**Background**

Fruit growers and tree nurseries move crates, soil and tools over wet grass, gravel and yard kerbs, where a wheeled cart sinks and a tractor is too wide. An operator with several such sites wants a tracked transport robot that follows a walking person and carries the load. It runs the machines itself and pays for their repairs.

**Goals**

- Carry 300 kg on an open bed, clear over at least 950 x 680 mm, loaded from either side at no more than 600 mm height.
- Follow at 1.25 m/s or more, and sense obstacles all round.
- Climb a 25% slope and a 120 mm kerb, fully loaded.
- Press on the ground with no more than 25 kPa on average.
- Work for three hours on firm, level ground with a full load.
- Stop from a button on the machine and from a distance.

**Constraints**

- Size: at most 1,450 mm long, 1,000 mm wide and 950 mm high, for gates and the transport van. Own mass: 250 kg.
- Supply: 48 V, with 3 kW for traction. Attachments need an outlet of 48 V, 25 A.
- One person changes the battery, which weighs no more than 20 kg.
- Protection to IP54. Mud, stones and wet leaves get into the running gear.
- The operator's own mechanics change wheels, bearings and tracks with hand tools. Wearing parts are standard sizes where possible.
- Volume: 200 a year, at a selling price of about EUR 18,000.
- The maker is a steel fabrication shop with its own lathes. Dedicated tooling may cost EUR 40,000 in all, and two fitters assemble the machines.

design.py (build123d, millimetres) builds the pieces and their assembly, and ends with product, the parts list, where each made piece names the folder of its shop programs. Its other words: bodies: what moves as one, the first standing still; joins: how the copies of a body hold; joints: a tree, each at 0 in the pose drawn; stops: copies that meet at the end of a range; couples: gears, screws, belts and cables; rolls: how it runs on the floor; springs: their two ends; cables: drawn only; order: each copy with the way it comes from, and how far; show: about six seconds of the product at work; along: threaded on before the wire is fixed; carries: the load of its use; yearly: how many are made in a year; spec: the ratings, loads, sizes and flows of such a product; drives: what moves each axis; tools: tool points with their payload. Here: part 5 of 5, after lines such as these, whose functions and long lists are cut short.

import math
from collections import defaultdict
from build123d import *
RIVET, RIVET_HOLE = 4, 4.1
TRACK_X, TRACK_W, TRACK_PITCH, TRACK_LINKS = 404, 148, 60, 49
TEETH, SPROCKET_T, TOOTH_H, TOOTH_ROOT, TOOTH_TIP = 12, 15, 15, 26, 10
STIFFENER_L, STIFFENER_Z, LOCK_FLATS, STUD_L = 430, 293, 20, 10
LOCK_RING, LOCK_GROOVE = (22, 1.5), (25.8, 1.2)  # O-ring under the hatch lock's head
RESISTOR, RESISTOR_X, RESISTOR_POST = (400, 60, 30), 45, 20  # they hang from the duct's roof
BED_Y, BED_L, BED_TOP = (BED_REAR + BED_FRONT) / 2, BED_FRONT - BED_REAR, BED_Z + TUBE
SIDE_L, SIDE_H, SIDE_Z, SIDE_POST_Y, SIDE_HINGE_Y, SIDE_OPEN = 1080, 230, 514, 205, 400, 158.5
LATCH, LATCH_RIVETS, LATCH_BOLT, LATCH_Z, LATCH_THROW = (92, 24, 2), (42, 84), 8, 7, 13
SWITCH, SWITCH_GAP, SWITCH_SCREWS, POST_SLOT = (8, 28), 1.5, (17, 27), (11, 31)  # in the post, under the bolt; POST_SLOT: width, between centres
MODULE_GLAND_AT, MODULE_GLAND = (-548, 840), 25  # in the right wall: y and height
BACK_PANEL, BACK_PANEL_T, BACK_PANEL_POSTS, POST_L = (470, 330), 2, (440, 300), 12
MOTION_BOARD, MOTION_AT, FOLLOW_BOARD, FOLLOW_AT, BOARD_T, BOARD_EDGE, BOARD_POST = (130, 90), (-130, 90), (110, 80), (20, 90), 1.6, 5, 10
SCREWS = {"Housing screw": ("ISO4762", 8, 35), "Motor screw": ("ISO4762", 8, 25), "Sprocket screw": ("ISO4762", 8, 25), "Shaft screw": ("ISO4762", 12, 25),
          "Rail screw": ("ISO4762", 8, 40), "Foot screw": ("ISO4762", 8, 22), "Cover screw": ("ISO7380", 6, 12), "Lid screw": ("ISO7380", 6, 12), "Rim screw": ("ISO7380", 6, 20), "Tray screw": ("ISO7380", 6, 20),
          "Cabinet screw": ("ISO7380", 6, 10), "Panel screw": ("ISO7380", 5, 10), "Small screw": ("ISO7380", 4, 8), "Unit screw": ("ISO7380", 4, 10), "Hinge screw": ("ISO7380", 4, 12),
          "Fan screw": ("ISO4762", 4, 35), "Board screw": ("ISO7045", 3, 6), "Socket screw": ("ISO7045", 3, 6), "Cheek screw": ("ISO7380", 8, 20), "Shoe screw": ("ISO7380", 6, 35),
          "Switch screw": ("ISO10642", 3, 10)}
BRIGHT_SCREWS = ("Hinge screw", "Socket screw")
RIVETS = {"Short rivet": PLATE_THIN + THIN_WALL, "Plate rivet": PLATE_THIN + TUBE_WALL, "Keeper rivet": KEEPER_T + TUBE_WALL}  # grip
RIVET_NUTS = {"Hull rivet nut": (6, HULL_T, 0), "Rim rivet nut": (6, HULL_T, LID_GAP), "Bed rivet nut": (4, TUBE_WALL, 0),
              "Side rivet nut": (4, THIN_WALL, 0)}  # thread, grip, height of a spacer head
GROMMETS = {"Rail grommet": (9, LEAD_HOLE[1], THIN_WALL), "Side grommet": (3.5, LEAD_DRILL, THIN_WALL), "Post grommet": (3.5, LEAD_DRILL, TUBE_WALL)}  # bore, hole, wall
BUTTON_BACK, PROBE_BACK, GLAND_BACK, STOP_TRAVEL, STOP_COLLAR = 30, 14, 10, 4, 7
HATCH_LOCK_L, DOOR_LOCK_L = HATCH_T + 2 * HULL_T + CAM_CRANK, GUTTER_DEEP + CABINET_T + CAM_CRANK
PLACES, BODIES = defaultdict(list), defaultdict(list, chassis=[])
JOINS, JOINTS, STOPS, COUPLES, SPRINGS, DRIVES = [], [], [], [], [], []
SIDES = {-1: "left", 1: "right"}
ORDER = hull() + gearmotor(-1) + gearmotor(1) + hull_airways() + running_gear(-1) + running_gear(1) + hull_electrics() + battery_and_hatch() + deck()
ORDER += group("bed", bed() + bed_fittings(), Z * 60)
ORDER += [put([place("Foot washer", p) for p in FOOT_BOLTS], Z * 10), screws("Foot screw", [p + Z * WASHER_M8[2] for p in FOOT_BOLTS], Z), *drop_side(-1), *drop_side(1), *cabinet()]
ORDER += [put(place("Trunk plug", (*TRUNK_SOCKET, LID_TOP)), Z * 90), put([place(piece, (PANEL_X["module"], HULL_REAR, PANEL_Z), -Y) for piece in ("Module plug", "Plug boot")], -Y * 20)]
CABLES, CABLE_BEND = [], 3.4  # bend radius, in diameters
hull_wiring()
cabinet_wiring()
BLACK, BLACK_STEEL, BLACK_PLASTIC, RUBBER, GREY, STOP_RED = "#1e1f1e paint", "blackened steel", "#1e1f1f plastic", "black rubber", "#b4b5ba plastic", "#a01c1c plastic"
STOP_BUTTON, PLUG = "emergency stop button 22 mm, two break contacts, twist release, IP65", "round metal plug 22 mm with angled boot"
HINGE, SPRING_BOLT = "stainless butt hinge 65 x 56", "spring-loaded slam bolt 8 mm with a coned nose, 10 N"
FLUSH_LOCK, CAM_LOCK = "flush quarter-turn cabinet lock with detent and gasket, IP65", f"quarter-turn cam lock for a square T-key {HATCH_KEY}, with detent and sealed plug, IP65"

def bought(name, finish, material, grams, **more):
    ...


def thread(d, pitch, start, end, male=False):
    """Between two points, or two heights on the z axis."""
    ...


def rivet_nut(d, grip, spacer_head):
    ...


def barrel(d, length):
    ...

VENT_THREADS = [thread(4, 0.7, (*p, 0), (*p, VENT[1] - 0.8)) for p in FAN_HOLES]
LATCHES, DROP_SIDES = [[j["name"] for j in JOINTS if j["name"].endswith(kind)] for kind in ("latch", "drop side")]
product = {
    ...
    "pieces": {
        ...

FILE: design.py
        "Converter": bought("DC converter 48 V to 24 V 10 A, fused input", "aluminium", "aluminium", 300),
        "Fuse block": bought("fused distribution and signal block 48 V 50 A, keyed plugs", BLACK_PLASTIC, "PBT-GF30 V0", 220),
        "Minus busbar": bought("busbar 250 A, four studs", BLACK_PLASTIC, "PBT-GF30 V0", 170),
        "Stop switch": bought(STOP_BUTTON, STOP_RED, "PA6 V0", 30, threads=[barrel(22, BUTTON_BACK)]),
        "Stop mushroom": bought(STOP_BUTTON, STOP_RED, "PA6 V0", 12),
        "Power button": bought("latching push button 22 mm, 48 V 5 A, IP65", "stainless steel", "stainless steel", 35, threads=[barrel(22, BUTTON_BACK)]),
        "Door button": bought("push button 22 mm, 24 V 3 A, IP65", BLACK_PLASTIC, "PA6 V0", 20, threads=[barrel(22, BUTTON_BACK)]),
        "Radio antenna": bought("stub antenna 2.4 GHz, M12, IP67", BLACK_PLASTIC, "ASA", 12, threads=[barrel(12, 12)]),
        "Capped socket": bought("round socket 16 mm, four poles, with dust cap, IP67", BLACK_PLASTIC, "PA6 V0", 18, threads=[barrel(16, 16)]),
        "Module socket": bought("round metal flange socket 22 mm, 48 V 25 A, IP67", "stainless steel", "zinc", 45, threads=[thread(22, 1, 4, 16, True)]),
        "Module plug": bought(PLUG, "stainless steel", "zinc", 60, threads=[thread(22, 1, 6, 16)]),
        "Plug boot": bought(PLUG, RUBBER, "rubber", 15),
        "Trunk socket": bought("round metal socket M23, 19 poles, 24 V 8 A, IP67", BLACK_STEEL, "zinc", 45, threads=[barrel(22, 18), thread(23, 1, 4, 16, True)]),
        "Trunk plug": bought("keyed angled plug M23, 19 poles, IP67", BLACK_STEEL, "zinc", 70, threads=[thread(23, 1, 6, 16)]),
        "Battery gauge": bought("snap-in battery gauge 48 V with gasket, IP65", BLACK_PLASTIC, "ABS", 25),
        "Charge port": bought("panel charging socket XT90E with cap and gasket, 40 A", BLACK_PLASTIC, "PA6 V0", 20),
        "Probe": bought("ultrasonic probe 40 kHz, M22, IP67", BLACK_PLASTIC, "ABS", 18, threads=[barrel(22, PROBE_BACK)]),
        "Side switch": bought("inductive proximity switch 8 x 8 x 28, shielded, range 3 mm, 5 to 30 V, drop 1 V, IP67", BLACK_PLASTIC, "zinc", 9,
                              threads=[thread(3, 0.5, (0, -y, 0), (0, -y, -SWITCH[0])) for y in SWITCH_SCREWS]),
        # The tag, the hand transmitter and the charger are shipped with the robot, but not carried on it
        "Follow module": bought("ultra-wideband tag locator with a three-antenna array for range and bearing, 5 V 2 W, IP67, as a set with its paired hand-held tag", BLACK_PLASTIC, "ASA", 160),
        "Radio receiver": bought("remote control receiver 2.4 GHz 5 V with stop channel, as a set with its paired hand transmitter", BLACK_PLASTIC, "ABS", 35),
        "Sonar controller": bought("ultrasonic controller, eight channels, 12 V 2 W", BLACK_PLASTIC, "ABS", 130),
        "DIN rail": bought("top-hat rail EN 60715 35 x 7.5 x 380", "zinc steel", "steel", 130),
        "Terminal row": bought("clip-on two-level terminal blocks, 20 wide, two fused", GREY, "PA6 V0", 190),
        "Stop relay": bought("clip-on safety relay 24 V, two channels, four contacts", "yellow plastic", "PA6 V0", 170),
        "Logic converter": bought("clip-on DC converter 24 V to 12 V 30 W", GREY, "PC V0", 120),
        "Fan": bought("fan 80 x 80 x 25, 12 V 2 W", BLACK_PLASTIC, "PBT-GF30 V0", 80),
        "Hull fan": bought("fan 80 x 80 x 25, 24 V 7 W, 120 m3/h, 170 Pa", BLACK_PLASTIC, "PBT-GF30 V0", 110),
        "Vent": bought("louvred filter vent for an 80 mm fan", GREY, "ASA", 35, threads=VENT_THREADS),
        "Outlet vent": bought("die-cast louvred vent with wire-mesh filter for an 80 mm fan", BLACK, "aluminium", 85, threads=VENT_THREADS),
        "Side duct": bought("slotted wiring duct 25 x 33 x 1080", GREY, "PVC", 160),
        "End duct": bought("slotted wiring duct 25 x 33 x 750", GREY, "PVC", 110),
        "Post duct": bought("slotted wiring duct 25 x 33 x 138", GREY, "PVC", 20),
        "Trunk gland": bought("cable gland M20 x 1.5, IP68", BLACK_PLASTIC, "PA6", 10, threads=[thread(20, 1.5, 0, -GLAND_BACK, True)]),
        "Probe gland": bought("cable gland M20 x 1.5 with an insert for four leads, IP68", BLACK_PLASTIC, "PA6", 11, threads=[thread(20, 1.5, 0, -GLAND_BACK, True)]),
        "Sensor gland": bought("cable gland M20 x 1.5 with an insert for five leads, IP68", BLACK_PLASTIC, "PA6", 11, threads=[thread(20, 1.5, 0, -GLAND_BACK, True)]),
        "Module gland": bought("cable gland M25 x 1.5 with blanking plug, IP68", GREY, "PA6", 20, threads=[thread(MODULE_GLAND, 1.5, 0, -12, True)]),
        "Module gland nut": bought("gland nut M25 x 1.5", GREY, "PA6", 3, threads=[thread(MODULE_GLAND, 1.5, 0, 6)]),
        "Drain plug": bought("labyrinth drain plug M12, IP66", BLACK_PLASTIC, "PA6", 3, threads=[barrel(12, 8)]),
        "Gland nut": bought("gland nut M20 x 1.5", BLACK_PLASTIC, "PA6", 2, threads=[thread(20, 1.5, 0, 5)]),
        "Panel nut M22": bought("panel nut M22 x 1", BLACK_STEEL, "brass", 5, threads=[thread(22, 1, 0, 4)]),
        "Panel nut M16": bought("panel nut M16 x 1", BLACK_STEEL, "brass", 3, threads=[thread(16, 1, 0, 3)]),
        "Panel nut M12": bought("panel nut M12 x 1", BLACK_STEEL, "brass", 2, threads=[thread(12, 1, 0, 3)]),
        "Hinge fixed leaf": bought(HINGE, "stainless steel", "stainless steel", 50),
        "Hinge moving leaf": bought(HINGE, "stainless steel", "stainless steel", 38),
        "Door hinge arm": bought("weld-on fork of a concealed cabinet hinge", BLACK, "mild steel S235", 60),
        "Door hinge eye": bought("weld-on eye of a concealed cabinet hinge", BLACK, "mild steel S235", 12),
        "Door hinge pin": bought("pull-out hinge pin 5 x 42, knurled under its head", "stainless steel", "stainless steel", 7),
        "Latch case": bought(SPRING_BOLT, BLACK_STEEL, "steel", 52),
        "Latch bolt": bought(SPRING_BOLT, BLACK_STEEL, "steel", 14),
        "Door lock": bought(FLUSH_LOCK, "#8e9092 paint", "zinc", 130, threads=[barrel(22, DOOR_LOCK_L - 0.2)]),
        "Door lock plug": bought(FLUSH_LOCK, "chrome", "zinc", 28, threads=[thread(5, 0.8, -DOOR_LOCK_L - 3.9, 9 - DOOR_LOCK_L)]),
        "Hatch lock": bought(CAM_LOCK, BLACK, "zinc", 35, threads=[barrel(22, HATCH_LOCK_L - 0.2)]),
        "Hatch lock plug": bought(CAM_LOCK, BLACK, "zinc", 14, threads=[thread(5, 0.8, -HATCH_LOCK_L - 3.9, 9 - HATCH_LOCK_L)]),
        "Lock O-ring": {"bought": f"ORING {LOCK_RING[0]}x{LOCK_RING[1]}", "finish": RUBBER},
        "Lock cam": bought("cranked cam 48 for a quarter-turn lock, square 8", "zinc steel", "steel", 30),
        "Hatch cam": bought("cranked cam 34 with long ramps for a quarter-turn lock, square 8", "zinc steel", "steel", 32),
        "Shoe sleeve": bought("compression limiter for M6, 8.5 x 6.6 x 25, spring steel", "zinc steel", "steel", 4.4),
        "Cam washer": bought("wide washer ISO 7093 M5", "zinc steel", "steel", 1.3),
        "Slot nut": bought("T-slot nut, slot 8, M8", "zinc steel", "steel", 15, threads=[thread(8, 1.25, 2, -7)]),
        "Foot washer": {"bought": "ISO7089 M8", "finish": BLACK_STEEL},

        "Rail washer": {"bought": "ISO7089 M8", "finish": BLACK_STEEL},
        "Hinge stud": {"bought": f"STUD M4x{STUD_L}"},
        "Hinge nut": {"bought": "ISO4032 M4", "finish": BLACK_STEEL},
        "Unit stud": {"bought": f"STUD M4x{STUD_L}", "finish": BLACK},
        "Unit nut": {"bought": "ISO4032 M4", "finish": BLACK_STEEL},
        "Cabinet clinch nut": {"bought": "CLINCH M6"},
        "Panel clinch nut": {"bought": "CLINCH M4"},
        "Panel standoff": {"bought": f"STANDOFF M5x{POST_L}"},
        "Resistor standoff": {"bought": f"STANDOFF M5x{RESISTOR_POST}"},
        "Board standoff": {"bought": f"STANDOFF M3x{BOARD_POST}"},
        **{name: {"bought": f"{standard} M{d}x{length}", "finish": "stainless steel" if name in BRIGHT_SCREWS else BLACK_STEEL} for name, (standard, d, length) in SCREWS.items()},
        **{name: bought(f"blind rivet ISO 15983 {RIVET} x {8 if grip < 4.5 else 10}", BLACK_STEEL, "stainless steel", 1.1, set=True) for name, grip in RIVETS.items()},
        **{name: bought(f"rubber grommet, bore {bore}, for a hole of {hole} in {wall} mm", RUBBER, "rubber EPDM", round(hole / 16, 1)) for name, (bore, hole, wall) in GROMMETS.items()},
        **{name: rivet_nut(*size) for name, size in RIVET_NUTS.items()},
    },
    "bodies": dict(BODIES),
    "joins": JOINS,
    "joints": JOINTS,
    "stops": STOPS,
    "couples": COUPLES,
    "springs": SPRINGS,
    "drives": DRIVES,
    "tools": [{"on": "Bed cross-2", "at": [0, BED_Y, BED_TOP], "payload_kg": 300}],
    "rolls": {"along": [0, 1, 0], "wheels": []},
    # Rails
    #   48 V, 71 A at rated power and 240 A for 10 s: battery, dock, 200 A fuse, contactor and driver fuses on 35 mm2 silicone wire; back by the minus busbar on 35 mm2.
    #   48 V, 120 A peak to each servo driver: its own 100 A fuse, on 16 mm2 each way.
    #   48 V, 50 A: the tap fuse, on 10 mm2 to the fuse block. That has a fuse for each lead: charge port (20 A), module relay and socket (25 A), gauge, precharge (3 A),
    #     and the converter (5 A) through the power button.
    #   The pack gives 120 A, and 250 A for 10 s. With the module on, the motion board holds the drives to 90 A: 90 + 25 + 5 = 120 A.
    #     It opens the module relay before it allows them more: 240 + 5 = 245 A.
    #   24 V, 10 A: converter, for brakes, contactor coil, stop relay, outlet socket, logic converter and both hull fans (0.6 A), which run while the power is on.
    #   12 V, 2.5 A: logic converter, for both boards, sonar controller, side switches, cabinet fan and the module relay's coil. 5 V, 1 A: each board, for receiver and tag locator.
    # Loads and inputs
    #   Each motor and its brake: its servo driver, by the orange 4 x 6 + 2 x 0.75 mm2 cable. Each encoder: the same driver, by a screened cable.
    #   Each brake resistor and its thermal switch: its driver's chopper and input, by 2 x 2.5 + 2 x 0.5 mm2 silicone leads. With the pack full or cut off, the chopper takes
    #     up to 1680 W at 58 V; braking at rated torque and speed returns 1090 W, and the rated slope 650 W a track, 81% of the resistor's rating.
    #     The fans' 110 m3/h carry both resistors' heat out, 35 K warmer. If a thermal switch opens, the motion board slows to a stop and sets the brakes.
    #   Servo drivers: CAN from the motion board, by trunk and fuse block. Cabinet fan: an output of the motion board.
    #   Module relay's coil: the motion board's other output, in series with a contact of the stop relay, by trunk and fuse block; a stop or the power button drops it.
    #   Both stop buttons and the receiver's stop channel: in series into the stop relay, whose outputs feed the brakes and the precharge controller.
    #   After a reset that controller charges the drivers, through the 5 A driver fuse, and only then closes the contactor; a stop opens both ways.
    #   Four side switches, one cable each: in series with the stop relay's fourth contact into the motion board, which drives only with all four bolts home.
    #   Door buttons: reset to the stop relay, follow to the motion board. Eight probes: the sonar controller, one cable each.
    #   Tag locator: range and bearing to the follow board, by a screened cable. Radio antenna: receiver, then motion board by the trunk.
    #   Second capped socket: 24 V from outside lifts both brakes through diodes, so that a dead robot can be pushed or winched by its bed.
    # Board plugs, JST XH: 3-way receiver, 4-way 12 V with a bus pair, 5-way tag locator, 6-way module relay and fan, 7-way stop relay and follow button.
    # Trunk, 18 of 19 poles: 24 V and 0 V (2), CAN (2), receiver (3), the module relay's coil (2), two stop channels out and back (4),
    #   the stop relay's outputs to precharge and brakes (2), the contactor's mirror contact (2), screen (1).
    "cables": CABLES,
    "order": ORDER,
    "show": [{"move": {"roll": 2 * TEETH * TRACK_PITCH, "left sprocket": 720, "right sprocket": 720}, "seconds": 2},
             {"move": dict.fromkeys(LATCHES, LATCH_THROW), "seconds": 0.3}, {"move": dict.fromkeys(DROP_SIDES, SIDE_OPEN), "seconds": 1},
             {"move": dict.fromkeys(DROP_SIDES, 0), "seconds": 1}, {"move": dict.fromkeys(LATCHES, 0), "seconds": 0.3},
             {"move": {"roll": 0, "left sprocket": 0, "right sprocket": 0}, "seconds": 2}],
    "carries": [{"on": [f"Bed cross-{k}" for k in (1, 2, 3)] + [f"Bed stringer-{k}" for k in range(1, 9)], "newtons": 2940}],
    "spec": {"grams": 250000, "size": [1000, 1450, 950], "volts": 48, "watts": 3000, "ip": 54, "run_hours": 3,
             "loads": [{"joint": f"{side} sprocket", "newton_metres": 300} for side in SIDES.values()]},
}
